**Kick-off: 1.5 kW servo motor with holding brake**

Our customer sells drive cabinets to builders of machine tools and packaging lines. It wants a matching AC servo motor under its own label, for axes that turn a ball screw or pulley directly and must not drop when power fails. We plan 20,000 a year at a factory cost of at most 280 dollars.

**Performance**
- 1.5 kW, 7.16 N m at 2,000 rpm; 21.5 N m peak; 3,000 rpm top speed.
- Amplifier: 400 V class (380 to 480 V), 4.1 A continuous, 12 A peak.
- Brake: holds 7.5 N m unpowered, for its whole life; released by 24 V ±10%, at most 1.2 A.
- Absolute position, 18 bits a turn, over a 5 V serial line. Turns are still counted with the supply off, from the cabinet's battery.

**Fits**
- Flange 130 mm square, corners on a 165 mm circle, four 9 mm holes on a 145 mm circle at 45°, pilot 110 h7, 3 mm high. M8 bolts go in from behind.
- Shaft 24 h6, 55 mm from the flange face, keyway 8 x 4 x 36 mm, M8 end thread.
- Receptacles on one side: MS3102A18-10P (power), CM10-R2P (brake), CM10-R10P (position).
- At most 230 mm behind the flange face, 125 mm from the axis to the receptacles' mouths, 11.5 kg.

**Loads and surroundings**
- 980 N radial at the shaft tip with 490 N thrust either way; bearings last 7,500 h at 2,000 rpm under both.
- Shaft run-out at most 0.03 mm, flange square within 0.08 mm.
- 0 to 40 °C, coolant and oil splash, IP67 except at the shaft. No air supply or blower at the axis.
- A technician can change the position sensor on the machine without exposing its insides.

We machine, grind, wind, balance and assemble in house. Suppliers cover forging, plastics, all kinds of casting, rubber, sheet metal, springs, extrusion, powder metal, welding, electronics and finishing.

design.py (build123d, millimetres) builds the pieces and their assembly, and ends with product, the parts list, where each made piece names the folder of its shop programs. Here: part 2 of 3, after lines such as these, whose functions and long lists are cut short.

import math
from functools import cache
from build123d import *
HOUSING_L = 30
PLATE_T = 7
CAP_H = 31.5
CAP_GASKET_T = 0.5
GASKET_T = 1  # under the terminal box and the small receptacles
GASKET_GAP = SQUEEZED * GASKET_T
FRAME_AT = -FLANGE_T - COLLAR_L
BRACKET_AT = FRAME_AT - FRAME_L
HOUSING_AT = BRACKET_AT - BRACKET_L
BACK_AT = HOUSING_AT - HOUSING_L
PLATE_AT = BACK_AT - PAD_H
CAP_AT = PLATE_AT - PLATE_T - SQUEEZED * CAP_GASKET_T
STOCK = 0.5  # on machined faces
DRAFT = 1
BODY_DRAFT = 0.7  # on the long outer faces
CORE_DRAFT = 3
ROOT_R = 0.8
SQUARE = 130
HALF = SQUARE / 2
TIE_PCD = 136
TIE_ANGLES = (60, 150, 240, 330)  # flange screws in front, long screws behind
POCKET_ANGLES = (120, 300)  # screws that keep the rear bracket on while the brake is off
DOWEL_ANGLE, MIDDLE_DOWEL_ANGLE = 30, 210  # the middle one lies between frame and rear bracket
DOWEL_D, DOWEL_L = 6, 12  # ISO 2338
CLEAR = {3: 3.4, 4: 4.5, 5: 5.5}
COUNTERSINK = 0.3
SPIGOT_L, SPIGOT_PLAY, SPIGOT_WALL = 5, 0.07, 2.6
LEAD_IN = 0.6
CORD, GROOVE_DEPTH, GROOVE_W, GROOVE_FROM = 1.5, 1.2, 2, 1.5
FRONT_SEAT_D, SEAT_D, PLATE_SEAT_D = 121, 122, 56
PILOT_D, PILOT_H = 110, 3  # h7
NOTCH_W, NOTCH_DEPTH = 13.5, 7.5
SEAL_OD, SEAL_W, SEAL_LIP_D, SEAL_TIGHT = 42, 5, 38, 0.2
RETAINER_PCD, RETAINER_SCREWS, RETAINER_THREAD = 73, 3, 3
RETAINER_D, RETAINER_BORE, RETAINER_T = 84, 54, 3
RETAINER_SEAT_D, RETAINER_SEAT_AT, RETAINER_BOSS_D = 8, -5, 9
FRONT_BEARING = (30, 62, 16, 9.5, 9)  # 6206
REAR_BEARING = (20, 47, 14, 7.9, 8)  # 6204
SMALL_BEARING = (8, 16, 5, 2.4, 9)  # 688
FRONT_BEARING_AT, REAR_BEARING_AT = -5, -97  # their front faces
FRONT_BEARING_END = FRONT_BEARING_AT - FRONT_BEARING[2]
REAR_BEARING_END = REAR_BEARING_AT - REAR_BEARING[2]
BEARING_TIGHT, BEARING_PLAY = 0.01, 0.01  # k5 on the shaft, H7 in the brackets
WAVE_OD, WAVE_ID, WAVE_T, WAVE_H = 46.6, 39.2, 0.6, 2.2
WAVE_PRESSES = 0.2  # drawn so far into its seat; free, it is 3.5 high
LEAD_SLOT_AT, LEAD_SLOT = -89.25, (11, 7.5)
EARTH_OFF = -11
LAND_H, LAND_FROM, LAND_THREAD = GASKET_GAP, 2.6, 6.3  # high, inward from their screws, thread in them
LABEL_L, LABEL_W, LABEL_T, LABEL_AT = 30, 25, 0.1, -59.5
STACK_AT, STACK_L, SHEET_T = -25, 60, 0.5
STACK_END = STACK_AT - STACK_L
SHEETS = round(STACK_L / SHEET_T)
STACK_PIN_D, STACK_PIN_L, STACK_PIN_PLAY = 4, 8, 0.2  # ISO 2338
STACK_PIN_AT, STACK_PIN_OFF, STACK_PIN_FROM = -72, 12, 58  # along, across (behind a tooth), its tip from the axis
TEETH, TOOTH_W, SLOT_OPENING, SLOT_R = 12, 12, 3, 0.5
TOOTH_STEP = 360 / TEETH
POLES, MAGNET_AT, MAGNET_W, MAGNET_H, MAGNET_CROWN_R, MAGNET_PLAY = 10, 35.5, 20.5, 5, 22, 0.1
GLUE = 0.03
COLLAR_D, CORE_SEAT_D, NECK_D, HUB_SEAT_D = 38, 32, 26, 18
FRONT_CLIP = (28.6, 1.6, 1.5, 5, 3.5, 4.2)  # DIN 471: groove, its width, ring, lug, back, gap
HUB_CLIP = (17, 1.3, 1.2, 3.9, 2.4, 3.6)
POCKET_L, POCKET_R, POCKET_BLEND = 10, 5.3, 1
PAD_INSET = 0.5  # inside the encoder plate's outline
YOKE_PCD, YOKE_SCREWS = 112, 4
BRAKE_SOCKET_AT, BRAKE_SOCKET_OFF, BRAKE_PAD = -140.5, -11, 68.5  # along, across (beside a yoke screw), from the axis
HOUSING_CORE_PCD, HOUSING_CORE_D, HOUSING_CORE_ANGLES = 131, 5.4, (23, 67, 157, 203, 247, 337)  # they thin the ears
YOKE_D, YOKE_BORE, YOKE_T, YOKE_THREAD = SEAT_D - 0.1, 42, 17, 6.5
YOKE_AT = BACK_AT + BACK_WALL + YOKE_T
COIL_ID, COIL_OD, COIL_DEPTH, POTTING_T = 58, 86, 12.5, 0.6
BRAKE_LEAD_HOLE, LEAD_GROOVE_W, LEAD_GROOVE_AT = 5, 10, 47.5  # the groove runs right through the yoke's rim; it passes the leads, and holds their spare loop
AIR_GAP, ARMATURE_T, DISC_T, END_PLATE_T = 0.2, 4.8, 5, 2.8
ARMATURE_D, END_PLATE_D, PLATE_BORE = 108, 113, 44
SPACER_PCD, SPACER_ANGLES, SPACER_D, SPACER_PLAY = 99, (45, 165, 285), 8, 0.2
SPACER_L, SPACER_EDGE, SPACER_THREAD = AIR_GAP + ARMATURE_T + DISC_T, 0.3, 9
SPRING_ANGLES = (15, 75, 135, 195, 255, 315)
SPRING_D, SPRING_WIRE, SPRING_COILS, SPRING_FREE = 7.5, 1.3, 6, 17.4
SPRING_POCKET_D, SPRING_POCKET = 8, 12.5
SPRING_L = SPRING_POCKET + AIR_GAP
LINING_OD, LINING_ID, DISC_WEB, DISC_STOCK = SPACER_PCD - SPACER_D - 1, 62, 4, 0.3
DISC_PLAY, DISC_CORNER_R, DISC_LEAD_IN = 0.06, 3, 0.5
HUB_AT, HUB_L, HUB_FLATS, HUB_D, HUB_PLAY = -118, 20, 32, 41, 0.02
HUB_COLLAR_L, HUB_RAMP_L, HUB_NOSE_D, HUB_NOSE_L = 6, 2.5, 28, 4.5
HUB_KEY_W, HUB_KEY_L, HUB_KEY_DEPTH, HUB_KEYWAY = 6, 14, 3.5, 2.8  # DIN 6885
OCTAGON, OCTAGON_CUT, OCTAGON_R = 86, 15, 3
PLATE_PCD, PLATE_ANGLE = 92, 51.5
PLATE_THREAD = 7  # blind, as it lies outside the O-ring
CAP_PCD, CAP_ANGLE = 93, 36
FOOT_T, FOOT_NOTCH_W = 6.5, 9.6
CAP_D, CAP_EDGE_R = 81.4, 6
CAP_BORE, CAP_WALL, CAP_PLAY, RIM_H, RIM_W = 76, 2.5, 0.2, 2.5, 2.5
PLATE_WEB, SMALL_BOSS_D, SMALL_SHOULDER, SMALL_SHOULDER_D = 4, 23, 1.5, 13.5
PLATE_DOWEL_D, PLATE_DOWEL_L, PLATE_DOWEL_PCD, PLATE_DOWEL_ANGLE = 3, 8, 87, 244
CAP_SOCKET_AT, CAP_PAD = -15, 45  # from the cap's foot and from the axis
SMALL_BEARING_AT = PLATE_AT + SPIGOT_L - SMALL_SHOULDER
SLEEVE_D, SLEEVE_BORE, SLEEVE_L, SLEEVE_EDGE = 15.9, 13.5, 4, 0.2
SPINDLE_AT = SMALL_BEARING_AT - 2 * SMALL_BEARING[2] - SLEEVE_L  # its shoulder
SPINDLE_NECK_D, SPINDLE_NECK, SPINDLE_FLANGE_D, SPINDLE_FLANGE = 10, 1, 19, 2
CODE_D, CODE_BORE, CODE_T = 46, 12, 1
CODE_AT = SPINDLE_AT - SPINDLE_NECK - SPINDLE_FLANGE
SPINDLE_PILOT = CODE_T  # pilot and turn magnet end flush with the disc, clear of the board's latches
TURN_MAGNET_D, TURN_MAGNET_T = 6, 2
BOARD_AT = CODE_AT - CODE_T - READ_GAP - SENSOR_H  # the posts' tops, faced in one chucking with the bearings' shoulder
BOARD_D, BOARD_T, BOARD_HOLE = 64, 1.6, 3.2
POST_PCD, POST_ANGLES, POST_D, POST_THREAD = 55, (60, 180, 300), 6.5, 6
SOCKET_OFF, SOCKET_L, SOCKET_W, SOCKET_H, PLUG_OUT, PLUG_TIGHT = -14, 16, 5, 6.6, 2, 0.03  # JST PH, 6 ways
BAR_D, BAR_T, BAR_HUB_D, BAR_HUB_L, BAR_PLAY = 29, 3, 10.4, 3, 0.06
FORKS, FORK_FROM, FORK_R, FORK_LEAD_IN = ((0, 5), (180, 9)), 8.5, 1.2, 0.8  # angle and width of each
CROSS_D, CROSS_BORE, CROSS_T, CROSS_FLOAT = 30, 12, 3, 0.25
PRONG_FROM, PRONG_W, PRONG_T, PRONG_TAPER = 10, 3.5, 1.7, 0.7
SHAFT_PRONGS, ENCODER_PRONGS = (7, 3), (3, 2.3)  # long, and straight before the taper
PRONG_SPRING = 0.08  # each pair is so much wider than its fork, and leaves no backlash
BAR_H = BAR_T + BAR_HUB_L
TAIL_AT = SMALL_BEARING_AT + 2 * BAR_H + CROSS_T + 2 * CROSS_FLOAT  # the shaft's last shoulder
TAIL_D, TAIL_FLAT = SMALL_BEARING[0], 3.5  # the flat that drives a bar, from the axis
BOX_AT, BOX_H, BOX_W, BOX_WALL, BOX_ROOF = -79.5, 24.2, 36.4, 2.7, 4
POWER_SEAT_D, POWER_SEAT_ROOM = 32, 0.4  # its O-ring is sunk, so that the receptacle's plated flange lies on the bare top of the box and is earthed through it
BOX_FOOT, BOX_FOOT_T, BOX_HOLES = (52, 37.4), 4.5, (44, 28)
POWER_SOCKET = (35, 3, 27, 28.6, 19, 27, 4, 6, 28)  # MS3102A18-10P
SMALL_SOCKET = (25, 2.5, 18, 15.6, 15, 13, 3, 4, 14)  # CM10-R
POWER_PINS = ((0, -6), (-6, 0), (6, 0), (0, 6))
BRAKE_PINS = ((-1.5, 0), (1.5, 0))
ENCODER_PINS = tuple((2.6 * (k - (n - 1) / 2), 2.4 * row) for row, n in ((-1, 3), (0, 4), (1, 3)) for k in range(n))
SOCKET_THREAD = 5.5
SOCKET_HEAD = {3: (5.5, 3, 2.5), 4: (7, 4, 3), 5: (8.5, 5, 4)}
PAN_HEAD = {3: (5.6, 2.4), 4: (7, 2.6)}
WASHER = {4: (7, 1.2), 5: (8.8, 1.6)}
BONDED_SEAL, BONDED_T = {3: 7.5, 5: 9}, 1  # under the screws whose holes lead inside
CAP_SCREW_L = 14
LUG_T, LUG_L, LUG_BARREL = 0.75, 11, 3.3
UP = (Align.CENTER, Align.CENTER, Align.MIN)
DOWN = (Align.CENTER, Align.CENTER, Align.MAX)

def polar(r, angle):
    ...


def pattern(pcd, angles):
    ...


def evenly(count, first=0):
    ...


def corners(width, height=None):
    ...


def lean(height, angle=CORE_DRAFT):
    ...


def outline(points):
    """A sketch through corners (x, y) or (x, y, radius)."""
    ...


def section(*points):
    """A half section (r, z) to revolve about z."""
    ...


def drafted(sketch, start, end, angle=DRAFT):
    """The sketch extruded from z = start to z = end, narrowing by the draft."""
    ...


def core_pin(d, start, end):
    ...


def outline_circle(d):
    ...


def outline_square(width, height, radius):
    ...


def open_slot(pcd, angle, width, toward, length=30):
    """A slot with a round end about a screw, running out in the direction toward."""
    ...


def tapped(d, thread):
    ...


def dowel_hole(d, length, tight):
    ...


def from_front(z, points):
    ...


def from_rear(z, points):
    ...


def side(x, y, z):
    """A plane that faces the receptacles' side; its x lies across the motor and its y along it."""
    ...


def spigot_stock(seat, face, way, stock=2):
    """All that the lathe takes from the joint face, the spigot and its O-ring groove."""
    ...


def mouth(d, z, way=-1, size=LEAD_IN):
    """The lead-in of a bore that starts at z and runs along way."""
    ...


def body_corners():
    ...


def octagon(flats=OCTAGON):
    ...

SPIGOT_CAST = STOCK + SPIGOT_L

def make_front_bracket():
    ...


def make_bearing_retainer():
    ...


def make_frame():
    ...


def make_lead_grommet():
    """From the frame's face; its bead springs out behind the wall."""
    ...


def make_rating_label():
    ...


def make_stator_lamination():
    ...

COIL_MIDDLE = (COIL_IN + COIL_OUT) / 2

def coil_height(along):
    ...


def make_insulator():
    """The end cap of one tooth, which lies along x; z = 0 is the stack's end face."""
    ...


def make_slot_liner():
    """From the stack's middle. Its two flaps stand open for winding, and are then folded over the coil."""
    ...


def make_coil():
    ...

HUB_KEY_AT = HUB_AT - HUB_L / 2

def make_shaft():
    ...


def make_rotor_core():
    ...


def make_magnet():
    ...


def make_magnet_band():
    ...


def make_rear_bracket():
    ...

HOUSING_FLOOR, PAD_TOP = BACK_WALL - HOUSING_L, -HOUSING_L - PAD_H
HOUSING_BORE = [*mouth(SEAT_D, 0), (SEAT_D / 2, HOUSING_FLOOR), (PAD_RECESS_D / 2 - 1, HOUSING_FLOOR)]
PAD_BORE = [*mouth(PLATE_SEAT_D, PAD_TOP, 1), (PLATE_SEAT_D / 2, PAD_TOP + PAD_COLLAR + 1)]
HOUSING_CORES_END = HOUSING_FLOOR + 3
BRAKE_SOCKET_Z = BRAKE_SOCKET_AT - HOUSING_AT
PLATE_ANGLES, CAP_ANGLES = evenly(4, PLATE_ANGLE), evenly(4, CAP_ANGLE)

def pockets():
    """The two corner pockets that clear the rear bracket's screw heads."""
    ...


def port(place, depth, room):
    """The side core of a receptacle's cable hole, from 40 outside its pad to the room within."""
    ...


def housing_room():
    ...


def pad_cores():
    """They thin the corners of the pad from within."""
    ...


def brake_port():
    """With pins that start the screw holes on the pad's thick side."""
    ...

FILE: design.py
@cache
def housing_casting():
    pad_w = SMALL_SOCKET[0] + 2
    with BuildPart() as casting:
        add(drafted(outline(body_corners()), STOCK, -HOUSING_L, BODY_DRAFT))
        fillet(casting.faces().sort_by(Axis.Z)[0].edges(), 0.7)
        add(drafted(octagon(OCTAGON - PAD_INSET), -HOUSING_L, PAD_TOP - STOCK, 2))
        with Locations((BRAKE_PAD + STOCK + 0.3 - 5, BRAKE_SOCKET_OFF)):  # pad of the brake receptacle
            add(drafted(outline_square(10, pad_w + 1, 1.5), STOCK, BRAKE_SOCKET_Z - pad_w / 2))
        revolve(housing_room(), Axis.Z, mode=Mode.SUBTRACT)
        add([*pockets(), brake_port()], mode=Mode.SUBTRACT)
        with Locations(pattern(TIE_PCD, (DOWEL_ANGLE, MIDDLE_DOWEL_ANGLE))):
            add(drafted(outline_circle(DOWEL_D - 0.4), STOCK, HOUSING_CORES_END, 2), mode=Mode.SUBTRACT)
        with Locations(pattern(HOUSING_CORE_PCD, HOUSING_CORE_ANGLES)):
            add(drafted(outline_circle(HOUSING_CORE_D), STOCK, HOUSING_CORES_END + 1, 2), mode=Mode.SUBTRACT)
        with Locations(pattern(PLATE_PCD, PLATE_ANGLES)):
            add(core_pin(2.8, PAD_TOP - STOCK, PAD_TOP + 7), mode=Mode.SUBTRACT)
        add(pad_cores(), mode=Mode.SUBTRACT)
        with Locations(pattern(TIE_PCD, POCKET_ANGLES)):
            add(core_pin(7.6, -POCKET_L, HOUSING_CORES_END), mode=Mode.SUBTRACT)
        with Locations(pattern(TIE_PCD, TIE_ANGLES)):
            add(core_pin(4.6, STOCK, STOCK - 14), mode=Mode.SUBTRACT)
            add(core_pin(4.6, -HOUSING_L, 13 - HOUSING_L), mode=Mode.SUBTRACT)
    return casting.part


def socket_holes(socket, wall):
    """The cable hole and four M3 holes under a receptacle, from z = 0 down."""
    with BuildPart() as holes:
        Cylinder(socket[8] / 2, wall, align=DOWN)
        with Locations(corners(socket[2])):
            add(tapped(3, SOCKET_THREAD))
    return holes.part


@cache
def make_brake_housing():
    with BuildPart() as housing:
        add(housing_casting())
        Cylinder(SQUARE, 2 * STOCK, align=UP, mode=Mode.SUBTRACT)
        revolve(section((0, 0), *HOUSING_BORE, (0, HOUSING_FLOOR)), Axis.Z, mode=Mode.SUBTRACT)
        revolve(section((0, PAD_TOP - 1), (HALF, PAD_TOP - 1), (HALF, PAD_TOP), *PAD_BORE, (0, PAD_BORE[-1][1])), Axis.Z, mode=Mode.SUBTRACT)
        with Locations(from_front(0, pattern(TIE_PCD, TIE_ANGLES) + pattern(YOKE_PCD, evenly(YOKE_SCREWS)))):
            Hole(CLEAR[5] / 2, HOUSING_L + 1)
        with Locations(from_rear(PAD_TOP, pattern(PLATE_PCD, PLATE_ANGLES))):
            add(tapped(4, PLATE_THREAD), mode=Mode.SUBTRACT)
        with Locations(from_front(0, pattern(TIE_PCD, (DOWEL_ANGLE,)))):
            add(dowel_hole(DOWEL_D, DOWEL_L, False), mode=Mode.SUBTRACT)
        with Locations(from_rear(PAD_TOP, pattern(PLATE_DOWEL_PCD, (PLATE_DOWEL_ANGLE,)))):
            add(dowel_hole(PLATE_DOWEL_D, PLATE_DOWEL_L, True), mode=Mode.SUBTRACT)
        with Locations(side(BRAKE_PAD, BRAKE_SOCKET_OFF, BRAKE_SOCKET_Z)):
            Box(HALF, HALF, 2, align=UP, mode=Mode.SUBTRACT)
            add(socket_holes(SMALL_SOCKET, 15), mode=Mode.SUBTRACT)
    return housing.part


# ======== Brake
YOKE_OUTSIDE = [(YOKE_D / 2 - 0.5, 0), (YOKE_D / 2, -0.5), (YOKE_D / 2, 1 - YOKE_T), (YOKE_D / 2 - 1, -YOKE_T)]
BRAKE_LEAD_Z, BRAKE_LEAD_DEPTH = BRAKE_SOCKET_AT - YOKE_AT, LEAD_GROOVE_AT - COIL_OD / 2 + BRAKE_LEAD_HOLE


def lead_way():
    with BuildPart() as way:
        with Locations(side(LEAD_GROOVE_AT, BRAKE_SOCKET_OFF, BRAKE_LEAD_Z)):
            Box(LEAD_GROOVE_W, 2 * YOKE_T, YOKE_T, align=UP)
            Cylinder(BRAKE_LEAD_HOLE / 2, BRAKE_LEAD_DEPTH, align=DOWN)
    return way.part


@cache
def make_brake_yoke():
    with BuildPart() as yoke:
        revolve(section(*mouth(YOKE_BORE, 0)[::-1], *YOKE_OUTSIDE, *mouth(YOKE_BORE, -YOKE_T, 1)), Axis.Z)
        revolve(section((COIL_ID / 2, 0), (COIL_OD / 2, 0), (COIL_OD / 2, -COIL_DEPTH), (COIL_ID / 2, -COIL_DEPTH)), Axis.Z, mode=Mode.SUBTRACT)
        with Locations(pattern(SPACER_PCD, SPRING_ANGLES)):
            Hole(SPRING_POCKET_D / 2, SPRING_POCKET)
        with Locations(pattern(SPACER_PCD, SPACER_ANGLES)):
            add(tapped(4, SPACER_THREAD), mode=Mode.SUBTRACT)
        with Locations(from_rear(-YOKE_T, pattern(YOKE_PCD, evenly(YOKE_SCREWS)))):
            add(tapped(5, YOKE_THREAD), mode=Mode.SUBTRACT)
        add(lead_way(), mode=Mode.SUBTRACT)
    return yoke.part


def make_brake_coil():
    with BuildPart() as coil:
        revolve(section((COIL_ID / 2 + POTTING_T, -2 * POTTING_T), (COIL_OD / 2 - POTTING_T, -2 * POTTING_T), (COIL_OD / 2 - POTTING_T, -COIL_DEPTH), (COIL_ID / 2 + POTTING_T, -COIL_DEPTH)), Axis.Z)
    return coil.part


def make_brake_potting():
    with BuildPart() as potting:
        revolve(section((COIL_ID / 2 + GLUE, -POTTING_T / 2), (COIL_OD / 2 - GLUE, -POTTING_T / 2), (COIL_OD / 2 - GLUE, -COIL_DEPTH), (COIL_ID / 2 + GLUE, -COIL_DEPTH)), Axis.Z)
        add([make_brake_coil(), lead_way()], mode=Mode.SUBTRACT)
    return potting.part


def make_brake_spring():
    with BuildPart() as spring:
        Cylinder(SPRING_D / 2, SPRING_L, align=UP)
        Hole(SPRING_D / 2 - SPRING_WIRE)
    return spring.part


def make_armature():
    with BuildPart() as armature:
        with BuildSketch() as blank:
            Circle(ARMATURE_D / 2)
            for angle in SPACER_ANGLES:  # notches that slide on the spacers and take the torque
                add(open_slot(SPACER_PCD, angle, SPACER_D + SPACER_PLAY, angle), mode=Mode.SUBTRACT)
            Circle(PLATE_BORE / 2, mode=Mode.SUBTRACT)
        extrude(amount=ARMATURE_T)
    return armature.part


def make_end_plate():
    with BuildPart() as plate:
        Cylinder(END_PLATE_D / 2, END_PLATE_T, align=UP)
        Hole(PLATE_BORE / 2)
        with Locations(pattern(SPACER_PCD, SPACER_ANGLES)):
            Hole(CLEAR[4] / 2)
    return plate.part


def tube(outside, bore, length, edge):
    with BuildPart() as ring:
        Cylinder(outside / 2, length, align=UP)
        chamfer(ring.edges().filter_by(GeomType.CIRCLE), edge)
        Hole(bore / 2)
    return ring.part


def make_brake_spacer():
    return tube(SPACER_D, CLEAR[4], SPACER_L, SPACER_EDGE)


DISC_FLATS = HUB_FLATS + DISC_PLAY


def disc_moulding():
    """From its middle plane."""
    t, web, cored = DISC_T / 2 + DISC_STOCK, DISC_WEB / 2, DISC_FLATS - 2 * DISC_STOCK
    with BuildPart() as disc:
        revolve(section((0, web), (LINING_ID / 2 - 1, web), (LINING_ID / 2, t), (LINING_OD / 2 - 0.1, t), (LINING_OD / 2, 0),
                        (LINING_OD / 2 - 0.1, -t), (LINING_ID / 2, -t), (LINING_ID / 2 - 1, -web), (0, -web)), Axis.Z)
        extrude(outline_square(cored, cored, DISC_CORNER_R), amount=t, both=True, mode=Mode.SUBTRACT)
        chamfer(disc.edges(Select.NEW).filter_by(Plane.XY), DISC_STOCK + DISC_LEAD_IN)
    return disc.part


def make_friction_disc():
    with BuildPart() as disc:
        add(disc_moulding())
        Cylinder(LINING_OD, DISC_T, mode=Mode.INTERSECT)  # faced, as its thickness sets the air gap
        extrude(outline_square(DISC_FLATS, DISC_FLATS, DISC_CORNER_R), amount=DISC_T, both=True, mode=Mode.SUBTRACT)
    return disc.part


HUB_OUTSIDE = [(HUB_D / 2 - 1, 0), (HUB_D / 2, -1), (HUB_D / 2, HUB_NOSE_L + HUB_RAMP_L - HUB_L), (HUB_FLATS / 2 - 0.1, HUB_NOSE_L - HUB_L), (HUB_NOSE_D / 2, -HUB_L)]


def make_brake_hub():
    with BuildPart() as hub:
        revolve(section(*mouth(HUB_SEAT_D, 0, size=0.4)[::-1], *HUB_OUTSIDE, *mouth(HUB_SEAT_D, -HUB_L, 1, 0.4)), Axis.Z)
        with BuildSketch(Plane.XY.offset(-HUB_COLLAR_L)):
            Circle(HUB_D)
            Rectangle(HUB_FLATS, HUB_FLATS, mode=Mode.SUBTRACT)
        extrude(amount=-HUB_L, mode=Mode.SUBTRACT)
        Box(HUB_SEAT_D / 2 + HUB_KEYWAY, HUB_KEY_W, 3 * HUB_L, align=(Align.MIN, Align.CENTER, Align.CENTER), mode=Mode.SUBTRACT)
    return hub.part


# ======== Encoder plate, from its front face
SMALL_BOSS_END, POST_TOP = SPINDLE_AT - PLATE_AT, BOARD_AT - PLATE_AT
SMALL_BEARING_R = (SMALL_BEARING[1] + BEARING_PLAY) / 2
RIM_R = (CAP_BORE - CAP_PLAY) / 2
PLATE_RIM = [(RIM_R - RIM_W - 1, -PLATE_T - RIM_H), (RIM_R - LEAD_IN, -PLATE_T - RIM_H), (RIM_R, LEAD_IN - PLATE_T - RIM_H), (RIM_R, -PLATE_T)]
PLATE_BORE_CUT = [(SMALL_BOSS_D / 2 + 1, SMALL_BOSS_END), *mouth(2 * SMALL_BEARING_R, SMALL_BOSS_END, 1, 0.4), (SMALL_BEARING_R, SPIGOT_L - SMALL_SHOULDER),
                  (SMALL_SHOULDER_D / 2, SPIGOT_L - SMALL_SHOULDER), (SMALL_SHOULDER_D / 2, SPIGOT_L + 1)]
PLATE_WAIST = -PLATE_WEB / 2


@cache
def plate_casting():
    seat, back, rim, boss = PLATE_SEAT_D / 2, -PLATE_T - STOCK, -PLATE_T - RIM_H - STOCK, SMALL_BOSS_END - STOCK
    bore = SMALL_SHOULDER_D / 2 - STOCK - 0.4
    with BuildPart() as casting:
        add(drafted(octagon(OCTAGON + 0.2), STOCK, back, 1.5))
        Cylinder(RIM_R - 1, SQUARE, mode=Mode.SUBTRACT)
        revolve(section(
            (bore, PLATE_WAIST), (bore + 0.4, SPIGOT_L), (SMALL_BOSS_D / 2, SPIGOT_L), (SMALL_BOSS_D / 2 + 0.4, 0, 1), (seat - SPIGOT_WALL - 0.9, 0, 1), (seat - SPIGOT_WALL - 0.5, SPIGOT_CAST),
            (seat + STOCK, SPIGOT_CAST), (seat + STOCK + 0.2, STOCK, ROOT_R), (RIM_R + 3, STOCK), (RIM_R + 3, back), (RIM_R + STOCK + 0.2, back, ROOT_R), (RIM_R + STOCK, rim),
            (RIM_R - RIM_W, rim), (RIM_R - RIM_W - 0.5, -PLATE_WEB, 1), (SMALL_BOSS_D / 2 + 0.4, -PLATE_WEB, 1), (SMALL_BOSS_D / 2, boss), (SMALL_BEARING_R - STOCK, boss)), Axis.Z)
        with Locations(pattern(POST_PCD, POST_ANGLES)):  # posts of the board
            add(drafted(outline_circle(POST_D + 1), 1 - PLATE_WEB, POST_TOP - STOCK, 2))
    return casting.part


@cache
def make_encoder_plate():
    with BuildPart() as plate:
        add(plate_casting())
        revolve(spigot_stock(PLATE_SEAT_D, 0, 1), Axis.Z, mode=Mode.SUBTRACT)
        revolve(section(*PLATE_RIM, (HALF, -PLATE_T), (HALF, POST_TOP - 1), (0, POST_TOP - 1), (0, POST_TOP), (PLATE_RIM[0][0], POST_TOP)), Axis.Z, mode=Mode.SUBTRACT)
        revolve(section((0, SMALL_BOSS_END - 1), (PLATE_BORE_CUT[0][0], SMALL_BOSS_END - 1), *PLATE_BORE_CUT, (0, SPIGOT_L + 1)), Axis.Z, mode=Mode.SUBTRACT)
        with Locations(pattern(PLATE_PCD, PLATE_ANGLES)):
            Hole(CLEAR[4] / 2)
        with Locations(pattern(CAP_PCD, CAP_ANGLES)):
            Hole(4 / 2)  # M4
        with Locations(from_rear(POST_TOP, pattern(POST_PCD, POST_ANGLES))):
            add(tapped(3, POST_THREAD), mode=Mode.SUBTRACT)
        with Locations(pattern(PLATE_DOWEL_PCD, (PLATE_DOWEL_ANGLE,))):
            add(dowel_hole(PLATE_DOWEL_D, PLATE_DOWEL_L, False), mode=Mode.SUBTRACT)
    return plate.part


# ======== Encoder cap, from the face of its foot
CAP_SEAT = [*mouth(CAP_BORE, 0, size=0.5), (CAP_BORE / 2, -RIM_H - 0.5), (CAP_BORE / 2 - 1, -RIM_H - 1.5)]


def foot_outline(flats=OCTAGON):
    """The octagon with its four notches, through which the plate's screws are reached."""
    with BuildSketch() as foot:
        add(octagon(flats))
        for angle, toward in zip(PLATE_ANGLES, evenly(4, 45)):
            add(open_slot(PLATE_PCD, angle, FOOT_NOTCH_W, toward), mode=Mode.SUBTRACT)
    return foot.sketch


def cap_room():
    inside = CAP_BORE / 2 - STOCK + 0.2
    return section((0, STOCK), (inside, STOCK), (inside - lean(CAP_H, 1.8), CAP_WALL - CAP_H, CAP_EDGE_R - 2), (0, CAP_WALL - CAP_H))


def cap_port():
    return port(side(CAP_PAD, 0, CAP_SOCKET_AT), 12, cap_room())


@cache
def cap_casting():
    r, pad_w = CAP_D / 2, SMALL_SOCKET[0] + 2
    with BuildPart() as casting:
        add(drafted(foot_outline(OCTAGON + 0.1), STOCK, -FOOT_T, 1.5))
        revolve(section((0, -FOOT_T), (r, -FOOT_T), (r - lean(CAP_H - FOOT_T, DRAFT), -CAP_H, CAP_EDGE_R), (0, -CAP_H)), Axis.Z)
        with Locations((CAP_PAD + STOCK + 0.3 - 5, 0)):  # pad of the encoder receptacle
            add(drafted(outline_square(10, pad_w + 1, 1.5), STOCK, CAP_SOCKET_AT - pad_w / 2))
        revolve(cap_room(), Axis.Z, mode=Mode.SUBTRACT)
        add(cap_port(), mode=Mode.SUBTRACT)
    return casting.part


@cache
def make_encoder_cap():
    with BuildPart() as cap:
        add(cap_casting())
        Cylinder(HALF, 2 * STOCK, align=UP, mode=Mode.SUBTRACT)
        revolve(section((0, 0), *CAP_SEAT, (0, CAP_SEAT[-1][1])), Axis.Z, mode=Mode.SUBTRACT)
        with Locations(pattern(CAP_PCD, CAP_ANGLES)):
            Hole(CLEAR[4] / 2)
        with Locations(side(CAP_PAD, 0, CAP_SOCKET_AT)):
            Box(HALF, HALF, 2, align=UP, mode=Mode.SUBTRACT)
            add(socket_holes(SMALL_SOCKET, 12), mode=Mode.SUBTRACT)
    return cap.part


def make_cap_gasket():
    with BuildPart() as gasket:
        with BuildSketch():
            add(foot_outline())
            for angle, toward in zip(CAP_ANGLES, evenly(4, 45)):
                add(open_slot(CAP_PCD, angle, CLEAR[4], toward), mode=Mode.SUBTRACT)
            Circle(CAP_BORE / 2, mode=Mode.SUBTRACT)
        extrude(amount=CAP_GASKET_T)
    return gasket.part


# ======== Inside the encoder
SPINDLE_L = SMALL_BEARING_AT + BAR_H - SPINDLE_AT
SPINDLE_END = CODE_AT - SPINDLE_PILOT - SPINDLE_AT
SPINDLE_R, SPINDLE_FACE, SPINDLE_PILOT_R = (TAIL_D - GLUE) / 2, CODE_AT - SPINDLE_AT, CODE_BORE / 2 - GLUE
SPINDLE_FRONT = [(SPINDLE_R - 0.4, SPINDLE_L), (SPINDLE_R, SPINDLE_L - 0.4), (SPINDLE_R, 0), (SPINDLE_NECK_D / 2, 0), (SPINDLE_NECK_D / 2, -SPINDLE_NECK), (SPINDLE_FLANGE_D / 2, -SPINDLE_NECK), (SPINDLE_FLANGE_D / 2, SPINDLE_FACE)]
SPINDLE_REAR = [(SPINDLE_PILOT_R - 0.3, SPINDLE_END), (SPINDLE_PILOT_R, SPINDLE_END + 0.3), (SPINDLE_PILOT_R, SPINDLE_FACE)]
MAGNET_POCKET_D = TURN_MAGNET_D + 0.1


def make_encoder_spindle():
    with BuildPart() as spindle:
        revolve(section((0, SPINDLE_L), *SPINDLE_FRONT, *SPINDLE_REAR[::-1], (0, SPINDLE_END)), Axis.Z)
        with Locations((0, 0, SPINDLE_END)):
            Hole(MAGNET_POCKET_D / 2, TURN_MAGNET_T)
        with Locations((TAIL_FLAT, 0, SPINDLE_L)):
            Box(TAIL_D, TAIL_D, BAR_H, align=(Align.MIN, Align.CENTER, Align.MAX), mode=Mode.SUBTRACT)
    return spindle.part


def make_bearing_sleeve():
    return tube(SLEEVE_D, SLEEVE_BORE, SLEEVE_L, SLEEVE_EDGE)


def make_code_disc():
    return tube(CODE_D, CODE_BORE, CODE_T, 0.1)


def make_turn_magnet():
    with BuildPart() as magnet:
        Cylinder(TURN_MAGNET_D / 2, TURN_MAGNET_T, align=UP)
        chamfer(magnet.edges().filter_by(GeomType.CIRCLE), 0.2)
    return magnet.part


def make_encoder_board():
    with BuildPart() as board:
        Cylinder(BOARD_D / 2, BOARD_T, align=UP)
        with Locations(pattern(POST_PCD, POST_ANGLES)):
            Hole(BOARD_HOLE / 2)
    return board.part


def plug_body(play, height):
    with BuildPart() as body:
        Box(SOCKET_W - 1.4 + play, SOCKET_L - 2 + play, height, align=UP)
        with Locations((SOCKET_W / 2 - 0.7, 0)):  # the key
            Box(1.4, 8 + play, height, align=UP)
    return body.part


def make_board_socket():
    with BuildPart() as socket:
        Box(SOCKET_W, SOCKET_L, SOCKET_H, align=UP)
        with Locations((0, 0, 1.5)):
            add(plug_body(-PLUG_TIGHT, SOCKET_H), mode=Mode.SUBTRACT)
    return socket.part


def make_harness_plug():
    with BuildPart() as plug:
        add(plug_body(0, SOCKET_H - 1.5 + PLUG_OUT))
        with Locations((0, 0, SOCKET_H - 1.5 + PLUG_OUT)):
            Box(SOCKET_W - 0.5, SOCKET_L - 0.2, 1, align=DOWN)
    return plug.part


def make_coupling_bar():
    """The hub's end lies on z = 0."""
    with BuildPart() as bar:
        with Locations((0, 0, BAR_HUB_L)):
            Cylinder(BAR_D / 2, BAR_T, align=UP)
        for angle, width in FORKS:
            fork, lead_in = (Rot(0, 0, angle) * Pos(FORK_FROM + BAR_D / 2, 0) * outline_square(BAR_D + 2 * more, width + 2 * more, FORK_R + more) for more in (0, FORK_LEAD_IN))
            extrude(fork, amount=BAR_H, mode=Mode.SUBTRACT)
            add(drafted(lead_in, BAR_H, BAR_H - FORK_LEAD_IN, 45), mode=Mode.SUBTRACT)
        Cylinder(BAR_HUB_D / 2, BAR_HUB_L, align=UP)
        with BuildSketch():
            Circle((TAIL_D + BAR_PLAY) / 2)
            with Locations((TAIL_FLAT + BAR_PLAY, 0)):
                Rectangle(TAIL_D, TAIL_D, align=(Align.MIN, Align.CENTER), mode=Mode.SUBTRACT)
        extrude(amount=BAR_H, mode=Mode.SUBTRACT)
        chamfer(bar.faces().sort_by(Axis.Z)[0].inner_wires()[0].edges(), COUNTERSINK)
    return bar.part


def prongs(fork, length, straight):
    """A springy pair for a fork of that width that lies along +x, with tapered tips."""
    flank = (fork + PRONG_SPRING) / 2
    root = flank - PRONG_T
    with BuildPart() as pair:
        with BuildSketch(Plane.YZ):
            add(outline([(root, 0), (flank, 0), (flank, straight), (flank - PRONG_TAPER, length), (root + lean(length, DRAFT), length)]))
            mirror(about=Plane.YZ)
        extrude(amount=CROSS_D)
        add(Pos(PRONG_FROM + PRONG_W / 2, 0) * drafted(outline_square(PRONG_W, CROSS_D, 1), 0, length), mode=Mode.INTERSECT)
    return pair.part


def make_coupling_cross():
    """From its middle plane: long prongs for the shaft's bar, and short ones across them for the encoder's."""
    with BuildPart() as cross:
        Cylinder(CROSS_D / 2, CROSS_T)
        Hole(CROSS_BORE / 2)
        for turn, flip, sizes in ((0, 0, SHAFT_PRONGS), (90, 180, ENCODER_PRONGS)):
            for angle, width in FORKS:
                add(Rot(0, 0, turn + angle) * Rot(flip, 0, 0) * Pos(0, 0, CROSS_T / 2) * prongs(width, *sizes))
    return cross.part


# ======== Terminal box, from its foot
BOX_INSIDE = BOX_W - 2 * BOX_WALL
BOX_WAIST = BOX_H - BOX_ROOF / 2


@cache
def box_casting():
    ceiling, hole = BOX_H - BOX_ROOF, POWER_SOCKET[8] / 2
    with BuildPart() as casting:
        add(drafted(outline_square(*BOX_FOOT, 4), -STOCK, BOX_FOOT_T, 2))
        add(drafted(outline_square(BOX_W, BOX_W, 3.5), BOX_FOOT_T, BOX_H + STOCK))
        add(drafted(outline_square(BOX_INSIDE, BOX_INSIDE, 2), -STOCK, ceiling, 2), mode=Mode.SUBTRACT)
        with Locations(corners(POWER_SOCKET[2] + 0.6)):  # bosses under the receptacle's screws
            add(drafted(outline_circle(7), ceiling + 1, ceiling - 4.5, CORE_DRAFT))
        revolve(section((0, ceiling - 1), (hole + 0.25, ceiling - 1), (hole, BOX_WAIST), (hole + 0.25, BOX_H + STOCK), (0, BOX_H + STOCK)), Axis.Z, mode=Mode.SUBTRACT)
    return casting.part


@cache
def make_terminal_box():
    with BuildPart() as box:
        add(box_casting())
        Box(HALF, HALF, BOX_H, align=UP, mode=Mode.INTERSECT)
        with Locations(corners(*BOX_HOLES)):
            Hole(CLEAR[3] / 2)
        with Locations((0, 0, BOX_H)):
            Hole((POWER_SEAT_D + POWER_SEAT_ROOM) / 2, GROOVE_DEPTH)
            with Locations(corners(POWER_SOCKET[2])):
                add(tapped(3, LAND_THREAD), mode=Mode.SUBTRACT)
    return box.part

def flat_gasket(width, height, opening, screws, room=CLEAR[3] / 2, radius=CLEAR[3] / 2):
    """Its corners are cut away to so much room inside each screw."""
    with BuildPart() as gasket:
        with BuildSketch():
            RectangleRounded(width, height, 1)
            add(opening, mode=Mode.SUBTRACT)
            for x, y in screws:
                with Locations((x + math.copysign(HALF / 2 - room, x), y + math.copysign(HALF / 2 - room, y))):
                    RectangleRounded(HALF, HALF, radius, mode=Mode.SUBTRACT)
        extrude(amount=GASKET_T)
    return gasket.part


def make_box_gasket():
    return flat_gasket(*BOX_FOOT, outline_square(BOX_INSIDE, BOX_INSIDE, 2), corners(*BOX_HOLES), LAND_FROM + 0.4, 1)


def make_small_gasket():
    return flat_gasket(SMALL_SOCKET[0], SMALL_SOCKET[0], outline_circle(SMALL_SOCKET[8]), corners(SMALL_SOCKET[2]))


# ======== Bought parts
def receptacle(sizes, pins, pin_d):
    flange, t, pitch, shell_d, shell_l, back_d, back_l, cups, _ = sizes
    with BuildPart() as socket:
        extrude(outline_square(flange, flange, 3), amount=t)
        Cylinder(shell_d / 2, t + shell_l, align=UP)
        chamfer(socket.edges().sort_by(Axis.Z)[-1], 0.5)
        Cylinder(back_d / 2, back_l, align=DOWN)
        with Locations((0, 0, t + shell_l)):
            Hole(0.42 * shell_d, shell_l - 2)
        with Locations((0, 0.42 * shell_d, t)):  # the key
            Box(0.1 * shell_d, 0.1 * shell_d, shell_l - 1, align=UP)
        with Locations(pins):
            Cylinder(pin_d / 2, shell_l - 3, align=UP)
            Cylinder(0.7 * pin_d, back_l + cups, align=DOWN)  # solder cups
        with Locations(corners(pitch)):
            Hole(3.2 / 2)
    return socket.part


def make_power_receptacle():
    return receptacle(POWER_SOCKET, POWER_PINS, 2.4)


def make_brake_receptacle():
    return receptacle(SMALL_SOCKET, BRAKE_PINS, 1.5)


def make_encoder_receptacle():
    return receptacle(SMALL_SOCKET, ENCODER_PINS, 1)


def make_earth_lug():
    with BuildPart() as lug:
        with BuildSketch():
            Circle(4)
            Rectangle(LUG_L - 4.2, 0.85 * LUG_BARREL, align=(Align.MIN, Align.CENTER))
            Circle(4.3 / 2, mode=Mode.SUBTRACT)
        extrude(amount=LUG_T)
        with BuildSketch(Plane.YZ.offset(LUG_L)):
            with Locations((0, LUG_BARREL / 2)):
                Circle(LUG_BARREL / 2)
                Circle(LUG_BARREL / 2 - LUG_T, mode=Mode.SUBTRACT)
        extrude(amount=-4.8)
    return lug.part


def bearing_ring(bore, outside, width):
    with BuildPart() as ring:
        Cylinder(outside / 2, width, align=UP)
        Hole(bore / 2)
        chamfer(ring.edges().filter_by(GeomType.CIRCLE), min(0.3, (outside - bore) / 20))
    return ring.part


@cache
def make_inner_ring(bearing):
    """With its balls."""
    bore, outside, width, ball, balls = bearing
    with BuildPart() as ring:
        add(bearing_ring(bore, (bore + outside) / 2 - 0.6 * ball, width))
        with Locations((0, 0, width / 2)):
            with PolarLocations((bore + outside) / 4, balls):
                Sphere(ball / 2)
    return ring.part


@cache
def make_outer_ring(bearing):
    """With both seals."""
    bore, outside, width, ball, _ = bearing
    pitch, land = (bore + outside) / 4, 0.3 * ball
    with BuildPart() as ring:
        add(bearing_ring(2 * (pitch + land), outside, width))
        with Locations((0, 0, width / 2)):
            Torus(pitch, ball / 2 + 0.02, mode=Mode.SUBTRACT)
        for z in (0.05 * width, 0.89 * width):
            revolve(section((pitch - land + 0.15, z), (pitch + land + 0.1, z), (pitch + land + 0.1, z + 0.06 * width), (pitch - land + 0.15, z + 0.06 * width)), Axis.Z)
    return ring.part


def make_oil_seal():
    """Its back and dust lip lie on z = 0; its open side, with the sprung lip, looks along +z at the oil. The room between the lips is greased."""
    r, h, w = FRONT_BEARING[0] / 2, (SEAL_OD + SEAL_TIGHT - FRONT_BEARING[0]) / 2, SEAL_W
    ring = [(0.93, 0), (1, 0.1), (1, 0.9), (0.93, 1), (0.76, 1), (0.72, 0.95), (0.72, 0.28)]
    lip = [(0.3, 0.28), (0.25, 0.42), (0.42, 0.56), (0.42, 0.76), (0.3, 0.95), (0.23, 0.95), (0, 0.72), (0.17, 0.3), (0, 0.08), (0, 0.02), (0.2, 0.1), (0.26, 0)]
    with BuildPart() as seal:
        revolve(section(*[(r + a * h, b * w) for a, b in ring], *[(r + a * w, b * w) for a, b in lip]), Axis.Z)
    return seal.part


def o_ring_bore(seat):
    return seat - 2 * CORD


@cache
def make_o_ring(seat):
    with BuildPart() as ring:
        Torus((o_ring_bore(seat) + CORD) / 2, CORD / 2)
    return ring.part


def make_wave_washer():
    wave = (WAVE_H + WAVE_PRESSES - WAVE_T) / 2
    rims = [Edge.make_spline([(*polar(d / 2, a), wave + wave * math.cos(math.radians(3 * a))) for a in evenly(36)], periodic=True) for d in (WAVE_ID, WAVE_OD)]
    with BuildPart() as washer:
        extrude(Face.make_surface_from_curves(*rims), amount=WAVE_T, dir=(0, 0, 1))
    return washer.part


def make_circlip(sizes):
    groove, _, t, lug, back, gap = sizes
    inner, across = groove / 2, gap / 2 + 2
    with BuildPart() as ring:
        with BuildSketch():
            with Locations((0, 0.2 * back)):
                Circle(inner + 0.8 * back)
            with Locations((-across, -0.6 * inner), (across, -0.6 * inner)):
                Rectangle(4, inner + lug, align=(Align.CENTER, Align.MAX))
            Circle(inner + lug, mode=Mode.INTERSECT)
            Circle(inner, mode=Mode.SUBTRACT)
            Rectangle(gap, inner + 2 * lug, align=(Align.CENTER, Align.MAX), mode=Mode.SUBTRACT)
            down = math.sqrt((inner + lug - 2) ** 2 - across**2)
            with Locations((-across, -down), (across, -down)):
                Circle(1, mode=Mode.SUBTRACT)
        extrude(amount=t)
    return ring.part


def make_hub_key():
    with BuildPart() as key:
        with BuildSketch():
            SlotOverall(HUB_KEY_L, HUB_KEY_W)
        extrude(amount=HUB_KEY_W)
        chamfer(key.edges().group_by(Axis.Z)[0] + key.edges().group_by(Axis.Z)[-1], 0.3)
    return key.part


@cache
def make_dowel(d, length):
    with BuildPart() as pin:
        Cylinder(d / 2, length, align=UP)
        chamfer(pin.edges().filter_by(GeomType.CIRCLE), d / 10)
    return pin.part


@cache
def make_socket_screw(d, length):
    across, high, key = SOCKET_HEAD[d]
    with BuildPart() as screw:
        revolve(section((0, high), (across / 2, high, d / 8), (across / 2, 0), (d / 2, 0), (d / 2, 0.12 * d - length), (0.38 * d, -length), (0, -length)), Axis.Z)
        with BuildSketch(Plane.XY.offset(high)):
            RegularPolygon(key / 2, 6, major_radius=False)
        extrude(amount=-0.55 * high, mode=Mode.SUBTRACT)
    return screw.part


@cache
def make_pan_screw(d, length, head=None):
    across, high = head or PAN_HEAD[d]
    with BuildPart() as screw:
        revolve(section((0, high), (across / 2, high, 0.65 * high), (across / 2, 0), (d / 2, 0), (d / 2, 0.12 * d - length), (0.38 * d, -length), (0, -length)), Axis.Z)
        with BuildSketch(Plane.XY.offset(high)):
            Rectangle(d, 0.22 * d)
            Rectangle(0.22 * d, d)
        extrude(amount=-0.6 * high, mode=Mode.SUBTRACT)
    return screw.part


@cache
def make_spring_washer(d):
    across, t = WASHER[d]
    with BuildPart() as washer:
        Cylinder(across / 2, t, align=UP)
        Hole(across / 2 - t)
        with Locations(Location((across / 2, 0, t / 2), (30, 0, 0))):
            Box(across / 2, 0.12 * t + 0.1, 4 * t, mode=Mode.SUBTRACT)
    return washer.part


@cache
def make_bonded_seal(d):
    with BuildPart() as seal:
        Cylinder(BONDED_SEAL[d] / 2, BONDED_T, align=UP)
        Hole(d / 2 + 0.05)
    return seal.part


# ======== Places in the motor
MOTOR = Plane((0, 0, HALF), x_dir=(0, 1, 0), z_dir=(1, 0, 0)).location


def at(z, turn=0):
    return MOTOR * Location((0, 0, z), (0, 0, turn))


def reversed_at(z, turn=0):
    return at(z, turn) * Rot(180, 0, 0)


def facing_front(z, points):
    return [MOTOR * place for place in from_front(z, points)]


def facing_rear(z, points):
    return [MOTOR * place for place in from_rear(z, points)]


def raised(places, by):
    return [place * Pos(0, 0, by) for place in places]


TOOTH_ANGLES = evenly(TEETH, TOOTH_STEP / 2)
BOX_BASE = HALF + LAND_H
BOX = MOTOR * side(BOX_BASE, 0, BOX_AT).location
POWER = BOX * Pos(0, 0, BOX_H)
BRAKE = MOTOR * side(BRAKE_PAD + GASKET_GAP, BRAKE_SOCKET_OFF, BRAKE_SOCKET_AT).location
ENCODER = MOTOR * side(CAP_PAD + GASKET_GAP, 0, CAP_AT + CAP_SOCKET_AT).location
EARTH = MOTOR * side(HALF, EARTH_OFF, LEAD_SLOT_AT).location * Rot(0, 0, 90)
BOARD_SOCKET = reversed_at(BOARD_AT - BOARD_T) * Pos(SOCKET_OFF, 0)
RING_FROM_FACE = GROOVE_FROM + GROOVE_W / 2
DISC_AT = YOKE_AT + AIR_GAP + ARMATURE_T + DISC_T / 2
RETAINER_SEATS = facing_front(RETAINER_SEAT_AT, pattern(RETAINER_PCD, evenly(RETAINER_SCREWS)))
BRAKE_SEATS = facing_front(YOKE_AT + SPACER_L + END_PLATE_T, pattern(SPACER_PCD, SPACER_ANGLES))
FLANGE_SEATS = facing_front(-NOTCH_DEPTH, pattern(TIE_PCD, TIE_ANGLES))
POCKET_SEATS = facing_rear(HOUSING_AT, pattern(TIE_PCD, POCKET_ANGLES))
LONG_SEATS = facing_rear(BACK_AT, pattern(TIE_PCD, TIE_ANGLES))
YOKE_SEATS = facing_rear(BACK_AT, pattern(YOKE_PCD, evenly(YOKE_SCREWS)))
PLATE_SEATS = facing_rear(PLATE_AT - PLATE_T, pattern(PLATE_PCD, PLATE_ANGLES))
CAP_SEATS = facing_rear(CAP_AT - FOOT_T, pattern(CAP_PCD, CAP_ANGLES))
SOCKET_SEATS = [place * Pos(x, y, sizes[1]) for place, sizes in ((POWER, POWER_SOCKET), (BRAKE, SMALL_SOCKET), (ENCODER, SMALL_SOCKET)) for x, y in corners(sizes[2])]
DOWELS = ((FRAME_AT, DOWEL_ANGLE), (BRACKET_AT, MIDDLE_DOWEL_ANGLE), (HOUSING_AT, DOWEL_ANGLE))
SMALL_BEARINGS = [at(SPINDLE_AT + SMALL_BEARING[2] + SLEEVE_L), at(SPINDLE_AT)]


# ======== Wires
def wire(d, finish, points):
    """A wire along straight runs between points in the motor's coordinates, bent at a little over three diameters."""
    path = FilletPolyline(*points, radius=3.3 * d)
    count = max(round(path.length / (1.5 * d + 1)), 6)
    spots = [(MOTOR * Pos(path @ (k / count))).position for k in range(count + 1)]
    ways = [(MOTOR * Pos(path % (k / count))).position - MOTOR.position for k in range(count + 1)]
    return {"d": d, "finish": finish, "through": [["stator", [round(v, 2) for v in spot], [round(v, 3) for v in way]] for spot, way in zip(spots, ways)]}


COIL_TOP = STACK_END - coil_height(COIL_MIDDLE)
LEAD_D, LINK_D, TURN_D, BRAKE_LEAD_D, SIGNAL_D = 2, 1.4, 1, 1.4, 0.9
LEAD_LEVEL, LEAD_R = -103.5, 43.5
POWER_CUP = BOX_BASE + BOX_H - POWER_SOCKET[6] - POWER_SOCKET[7]


def on_coil(k, off=0, z=COIL_TOP):
    return tuple(Vector(COIL_MIDDLE, off, z).rotate(Axis.Z, TOOTH_ANGLES[k]))


def link(first, last, steps, r, level, off=(0, 0)):
    """A sleeved link from one coil's end to another's, so many teeth round behind the winding."""
    way = 1 if steps > 0 else -1
    between = [(*polar(r, TOOTH_ANGLES[first] + way * (k + 0.5) * TOOTH_STEP), level) for k in range(abs(steps))]
    return wire(LINK_D, "grey plastic", [on_coil(first, off[0]), on_coil(first, off[0], level), *between, on_coil(last, off[1], level), on_coil(last, off[1])])


def crossover(k):
    """Two neighbouring teeth are wound in one go, the even one right-handed and the odd one left-handed."""
    return wire(TURN_D, "copper", [on_coil(k, 4), on_coil(k, 4, COIL_TOP - 4), on_coil(k + 1, -4, COIL_TOP - 4), on_coil(k + 1, -4)])


def phase_lead(finish, pin, across, rest):
    """From a solder cup through the grommet and between two coil ends."""
    return wire(LEAD_D, finish, [(POWER_CUP, pin[0], BOX_AT + pin[1]), (HALF + 1.5, across, LEAD_SLOT_AT + 1.6), (HALF - 6.5, across, LEAD_SLOT_AT - 2.1), (COIL_MIDDLE, across, LEAD_SLOT_AT - 11), *rest])


def brake_lead(finish, way):
    """From the coil through the yoke's hole, once round in its groove, to a solder cup; the loop lets the receptacle be soldered outside the housing."""
    cup, loop = BRAKE_PAD + GASKET_GAP - SMALL_SOCKET[6] - SMALL_SOCKET[7], 6.7 * BRAKE_LEAD_D
    low, z = LEAD_GROOVE_AT + BRAKE_LEAD_D, BRAKE_SOCKET_AT
    run = [(COIL_OD / 2 - 2.5, 0.75, z), (low + loop, 0.75, z), (low + loop, 1.5, z - loop), (low, 2.5, z - loop), (low, 2.9, z), (cup, BRAKE_PINS[1][0], z)]
    return wire(BRAKE_LEAD_D, finish, [(x, BRAKE_SOCKET_OFF + way * y, z) for x, y, z in run])


def cables():
    lug, loop = (HALF + LUG_BARREL / 2, EARTH_OFF, LEAD_SLOT_AT + LUG_L), BOX_AT + BOX_INSIDE / 2 - 3
    small_back = SMALL_SOCKET[6] + SMALL_SOCKET[7]
    plug_top, over, socket_z = BOARD_AT - BOARD_T - SOCKET_H - PLUG_OUT, CAP_AT - CAP_H + CAP_WALL + 3.5, CAP_AT + CAP_SOCKET_AT
    signal_cup = CAP_PAD + GASKET_GAP - small_back
    colours = ("red", "black", "blue", "white", "orange", "green")
    used = sorted(ENCODER_PINS[:3] + ENCODER_PINS[-3:])
    return [
        phase_lead("red plastic", POWER_PINS[2], 2.1, [(*polar(LEAD_R + 2.5, 22), LEAD_LEVEL), on_coil(1, 0, LEAD_LEVEL), on_coil(1)]),
        phase_lead("white plastic", POWER_PINS[0], 0, [(*polar(LEAD_R - 2, 14), LEAD_LEVEL - 1), (*polar(LEAD_R, 48), LEAD_LEVEL - 1), on_coil(2, -2, LEAD_LEVEL - 1), on_coil(2, -2)]),
        phase_lead("blue plastic", POWER_PINS[1], -2.1, [(*polar(LEAD_R + 2.5, -22), LEAD_LEVEL), on_coil(10, 0, LEAD_LEVEL), on_coil(10)]),
        wire(LEAD_D, "green plastic", [lug, (lug[0], lug[1], loop), (POWER_CUP - 1, -2, loop), (POWER_CUP - 0.2, POWER_PINS[3][0], BOX_AT + POWER_PINS[3][1])]),
        *[crossover(k) for k in range(0, TEETH, 2)],
        link(0, 6, -6, 54.5, -105.5), link(3, 9, 6, 54.5, -103.5), link(11, 5, 6, 54.5, -107.5),  # the opposite pair faces the other pole, so it is entered from its other end
        link(4, 7, 3, 46, -101.7, (0, -2)), link(7, 8, 1, 47, -101.7),  # star point
        brake_lead("red plastic", -1), brake_lead("black plastic", 1),
        *[wire(SIGNAL_D, f"{colour} plastic", [(SOCKET_OFF, 2 * k - 5, plug_top), (SOCKET_OFF, 2 * k - 5, over), (signal_cup - 22, 1.2 * k - 3, over), (signal_cup - 9, x, socket_z + y), (signal_cup, x, socket_z + y)])
          for k, (colour, (x, y)) in enumerate(zip(colours, used))]]


def copies(name, count, first=1):
    return [f"{name}-{k}" for k in range(first, first + count)]


def put(names, way, travel):
    return {"put": names if isinstance(names, list) else [names], "from": way, "travel": travel}


FRONT, REAR, FAR, TOP = [1, 0, 0], [-1, 0, 0], [0, 1, 0], [0, 0, 1]

if __name__ == "__main__":
    lamination, insulator, liner, coil, magnet = make_stator_lamination(), make_insulator(), make_slot_liner(), make_coil(), make_magnet()
    spring, spacer, bar, small_gasket = make_brake_spring(), make_brake_spacer(), make_coupling_bar(), make_small_gasket()
    assembly = Compound(children=[
        at(0) * make_front_bracket(),  # Front bracket-1
        at(FRAME_AT) * make_frame(),  # Frame-1
        at(BRACKET_AT) * make_rear_bracket(),  # Rear bracket-1
        at(HOUSING_AT) * make_brake_housing(),  # Brake housing-1
        at(PLATE_AT) * make_encoder_plate(),  # Encoder plate-1
        at(CAP_AT) * make_encoder_cap(),  # Encoder cap-1
        at(PLATE_AT - PLATE_T - CAP_GASKET_T) * make_cap_gasket(),  # Cap gasket-1
        Pos(LABEL_AT, 0, SQUARE) * make_rating_label(),  # Rating label-1
        *[at(STACK_AT - (k + 1) * SHEET_T) * lamination for k in range(SHEETS)],  # Stator lamination
        MOTOR * side(HALF, 0, LEAD_SLOT_AT).location * make_lead_grommet(),  # Lead grommet-1
        MOTOR * side(STACK_PIN_FROM, STACK_PIN_OFF, STACK_PIN_AT).location * make_dowel(STACK_PIN_D, STACK_PIN_L),  # Stack pin-1
        *[place * insulator for a in TOOTH_ANGLES for place in (at(STACK_AT, a), reversed_at(STACK_END, a))],  # Insulator
        *[place(STACK_AT - STACK_L / 2, a) * liner for a in TOOTH_ANGLES for place in (at, reversed_at)],  # Slot liner
        *[at(STACK_AT - STACK_L / 2, a) * coil for a in TOOTH_ANGLES],  # Coil
        at(0) * make_shaft(),  # Shaft-1
        at(STACK_AT) * make_rotor_core(),  # Rotor core-1
        *[at(STACK_AT, a) * magnet for a in evenly(POLES)],  # Magnet
        at(STACK_AT) * make_magnet_band(),  # Magnet band-1
        at(PILOT_H - SEAL_W) * make_oil_seal(),  # Oil seal-1
        at(FRONT_BEARING_AT) * make_circlip(FRONT_CLIP),  # Front circlip-1
        at(FRONT_BEARING_END) * make_inner_ring(FRONT_BEARING),  # Front bearing inner-1
        at(FRONT_BEARING_END) * make_outer_ring(FRONT_BEARING),  # Front bearing outer-1
        at(FRONT_BEARING_END - RETAINER_T) * make_bearing_retainer(),  # Bearing retainer-1
        *[place * make_bonded_seal(RETAINER_THREAD) for place in RETAINER_SEATS],  # Bonded seal M3
        *[place * make_socket_screw(RETAINER_THREAD, 20) for place in raised(RETAINER_SEATS, BONDED_T)],  # Retainer screw
        at(REAR_BEARING_END) * make_inner_ring(REAR_BEARING),  # Rear bearing inner-1
        at(REAR_BEARING_END) * make_outer_ring(REAR_BEARING),  # Rear bearing outer-1
        at(REAR_BEARING_END - WAVE_H - WAVE_PRESSES) * make_wave_washer(),  # Wave washer-1
        at(FRAME_AT - RING_FROM_FACE) * make_o_ring(FRONT_SEAT_D),  # Front O-ring-1
        *[at(z) * make_o_ring(SEAT_D) for z in (BRACKET_AT + RING_FROM_FACE, HOUSING_AT - RING_FROM_FACE)],  # Bracket O-ring
        at(PLATE_AT + RING_FROM_FACE) * make_o_ring(PLATE_SEAT_D),  # Plate O-ring-1
        *[at(z - DOWEL_L / 2, a) * Pos(TIE_PCD / 2, 0) * make_dowel(DOWEL_D, DOWEL_L) for z, a in DOWELS],  # Dowel
        at(PLATE_AT - PLATE_DOWEL_L / 2, PLATE_DOWEL_ANGLE) * Pos(PLATE_DOWEL_PCD / 2, 0) * make_dowel(PLATE_DOWEL_D, PLATE_DOWEL_L),  # Plate dowel-1
        *[place * make_spring_washer(5) for place in FLANGE_SEATS + POCKET_SEATS + LONG_SEATS],  # Washer M5
        *[place * make_bonded_seal(5) for place in YOKE_SEATS],  # Bonded seal M5
        *[place * make_socket_screw(5, 20) for place in raised(FLANGE_SEATS, WASHER[5][1])],  # Flange screw
        *[place * make_socket_screw(5, 40) for place in raised(POCKET_SEATS, WASHER[5][1])],  # Bracket screw
        *[place * make_socket_screw(5, 10) for place in raised(YOKE_SEATS, BONDED_T)],  # Yoke screw
        *[place * make_socket_screw(5, 70) for place in raised(LONG_SEATS, WASHER[5][1])],  # Housing screw
        *[place * make_spring_washer(4) for place in PLATE_SEATS],  # Plate washer
        *[place * make_spring_washer(4) for place in CAP_SEATS + BRAKE_SEATS + raised([EARTH], LUG_T)],  # Washer M4
        *[place * make_socket_screw(4, 14) for place in raised(PLATE_SEATS, WASHER[4][1])],  # Plate screw
        *[place * make_pan_screw(4, CAP_SCREW_L) for place in raised(CAP_SEATS, WASHER[4][1])],  # Cap screw
        at(YOKE_AT) * make_brake_yoke(),  # Brake yoke-1
        at(YOKE_AT) * make_brake_coil(),  # Brake coil-1
        at(YOKE_AT) * make_brake_potting(),  # Brake potting-1
        *[place * spring for place in facing_front(YOKE_AT - SPRING_POCKET, pattern(SPACER_PCD, SPRING_ANGLES))],  # Brake spring
        *[place * spacer for place in facing_front(YOKE_AT, pattern(SPACER_PCD, SPACER_ANGLES))],  # Brake spacer
        at(YOKE_AT + AIR_GAP) * make_armature(),  # Armature-1
        at(DISC_AT) * make_friction_disc(),  # Friction disc-1
        at(YOKE_AT + SPACER_L) * make_end_plate(),  # End plate-1
        *[place * make_socket_screw(4, 20) for place in raised(BRAKE_SEATS, WASHER[4][1])],  # Brake screw
        at(HUB_AT) * make_brake_hub(),  # Brake hub-1
        MOTOR * side(HUB_SEAT_D / 2 - HUB_KEY_DEPTH, 0, HUB_KEY_AT).location * Rot(0, 0, 90) * make_hub_key(),  # Hub key-1
        reversed_at(HUB_AT - HUB_L) * make_circlip(HUB_CLIP),  # Hub circlip-1
        reversed_at(TAIL_AT) * bar,  # Coupling bar-1
        at(SMALL_BEARING_AT, 90) * bar,  # Coupling bar-2
        at((TAIL_AT + SMALL_BEARING_AT) / 2) * make_coupling_cross(),  # Coupling cross-1
        at(SPINDLE_AT, 90) * make_encoder_spindle(),  # Encoder spindle-1
        *[place * make_inner_ring(SMALL_BEARING) for place in SMALL_BEARINGS],  # Encoder bearing inner
        *[place * make_outer_ring(SMALL_BEARING) for place in SMALL_BEARINGS],  # Encoder bearing outer
        at(SPINDLE_AT + SMALL_BEARING[2]) * make_bearing_sleeve(),  # Bearing sleeve-1
        reversed_at(CODE_AT) * make_code_disc(),  # Code disc-1
        at(SPINDLE_AT + SPINDLE_END) * make_turn_magnet(),  # Turn magnet-1
        reversed_at(BOARD_AT) * make_encoder_board(),  # Encoder board-1
        *[place * make_pan_screw(3, 6) for place in facing_rear(BOARD_AT - BOARD_T, pattern(POST_PCD, POST_ANGLES))],  # Board screw
        BOARD_SOCKET * make_board_socket(),  # Board socket-1
        BOARD_SOCKET * Pos(0, 0, 1.5) * make_harness_plug(),  # Harness plug-1
        BOX * make_terminal_box(),  # Terminal box-1
        BOX * Pos(0, 0, -GASKET_GAP) * make_box_gasket(),  # Box gasket-1
        *[BOX * Pos(x, y, BOX_FOOT_T) * make_socket_screw(3, 10) for x, y in corners(*BOX_HOLES)],  # Box screw
        EARTH * make_earth_lug(),  # Earth lug-1
        EARTH * Pos(0, 0, LUG_T + WASHER[4][1]) * make_socket_screw(4, 8),  # Earth screw-1
        POWER * Pos(0, 0, -GROOVE_DEPTH / 2) * make_o_ring(POWER_SEAT_D),  # Power O-ring-1
        *[place * Pos(0, 0, -GASKET_GAP) * small_gasket for place in (BRAKE, ENCODER)],  # Small gasket
        POWER * make_power_receptacle(),  # Power receptacle-1
        BRAKE * make_brake_receptacle(),  # Brake receptacle-1
        ENCODER * make_encoder_receptacle(),  # Encoder receptacle-1
        *[place * make_pan_screw(3, 8) for place in SOCKET_SEATS],  # Receptacle screw
    ])

    def made(folder, material, finish):
        return {"folder": folder, "material": material, "finish": finish}

    def bought(name, material, finish, **more):
        return {"bought": name, "material": material, "finish": finish, **more}

    def black(name):
        return {"bought": name, "finish": "blackened steel"}

    PAINT, CAST, STEEL = "#26262a paint", "aluminium A380", "mild steel S235"
    sheets, insulators, liners = copies("Stator lamination", SHEETS), copies("Insulator", 2 * TEETH), copies("Slot liner", 2 * TEETH)
    coils, magnets = copies("Coil", TEETH), copies("Magnet", POLES)
    product = {
        "name": "AC servo motor 1.5 kW with brake",
        "yearly": 20000,
        "pieces": {
            "Front bracket": made("front_bracket", CAST, PAINT),
            "Frame": made("frame", "aluminium 6063-T6", PAINT),
            "Rear bracket": made("rear_bracket", CAST, PAINT),
            "Brake housing": made("brake_housing", CAST, PAINT),
            "Encoder plate": made("encoder_plate", CAST, "aluminium"),
            "Encoder cap": made("encoder_cap", CAST, "#34353b paint"),
            "Terminal box": made("terminal_box", CAST, PAINT),
            "Rating label": made("rating_label", "PET", "#c9ccd6 plastic"),
            "Stator lamination": made("stator_lamination", "electrical steel M400-50A", "steel"),
            "Insulator": made("insulator", "PBT-GF30 V0", "#e6d9b0 plastic"),
            "Slot liner": made("slot_liner", "PET", "white plastic"),  # class F polyester laminate (DMD)
            "Shaft": made("shaft", "steel C45", "bright steel"),
            "Rotor core": made("rotor_core", "structural steel S355", "steel"),
            "Bearing retainer": made("bearing_retainer", "stainless steel 304", "steel"),  # not magnetic, as the magnets pass close by
            "Brake yoke": made("brake_yoke", STEEL, "zinc steel"),
            "Brake spring": made("brake_spring", "spring steel", "steel"),
            "Brake spacer": made("brake_spacer", "free-cutting steel 11SMnPb30", "steel"),
            "Armature": made("armature", STEEL, "steel"),
            "End plate": made("end_plate", STEEL, "steel"),
            "Friction disc": made("friction_disc", "bakelite", "#4a3a2c plastic"),  # fibre-filled phenolic friction compound for holding brakes, friction 0.35 or more on steel
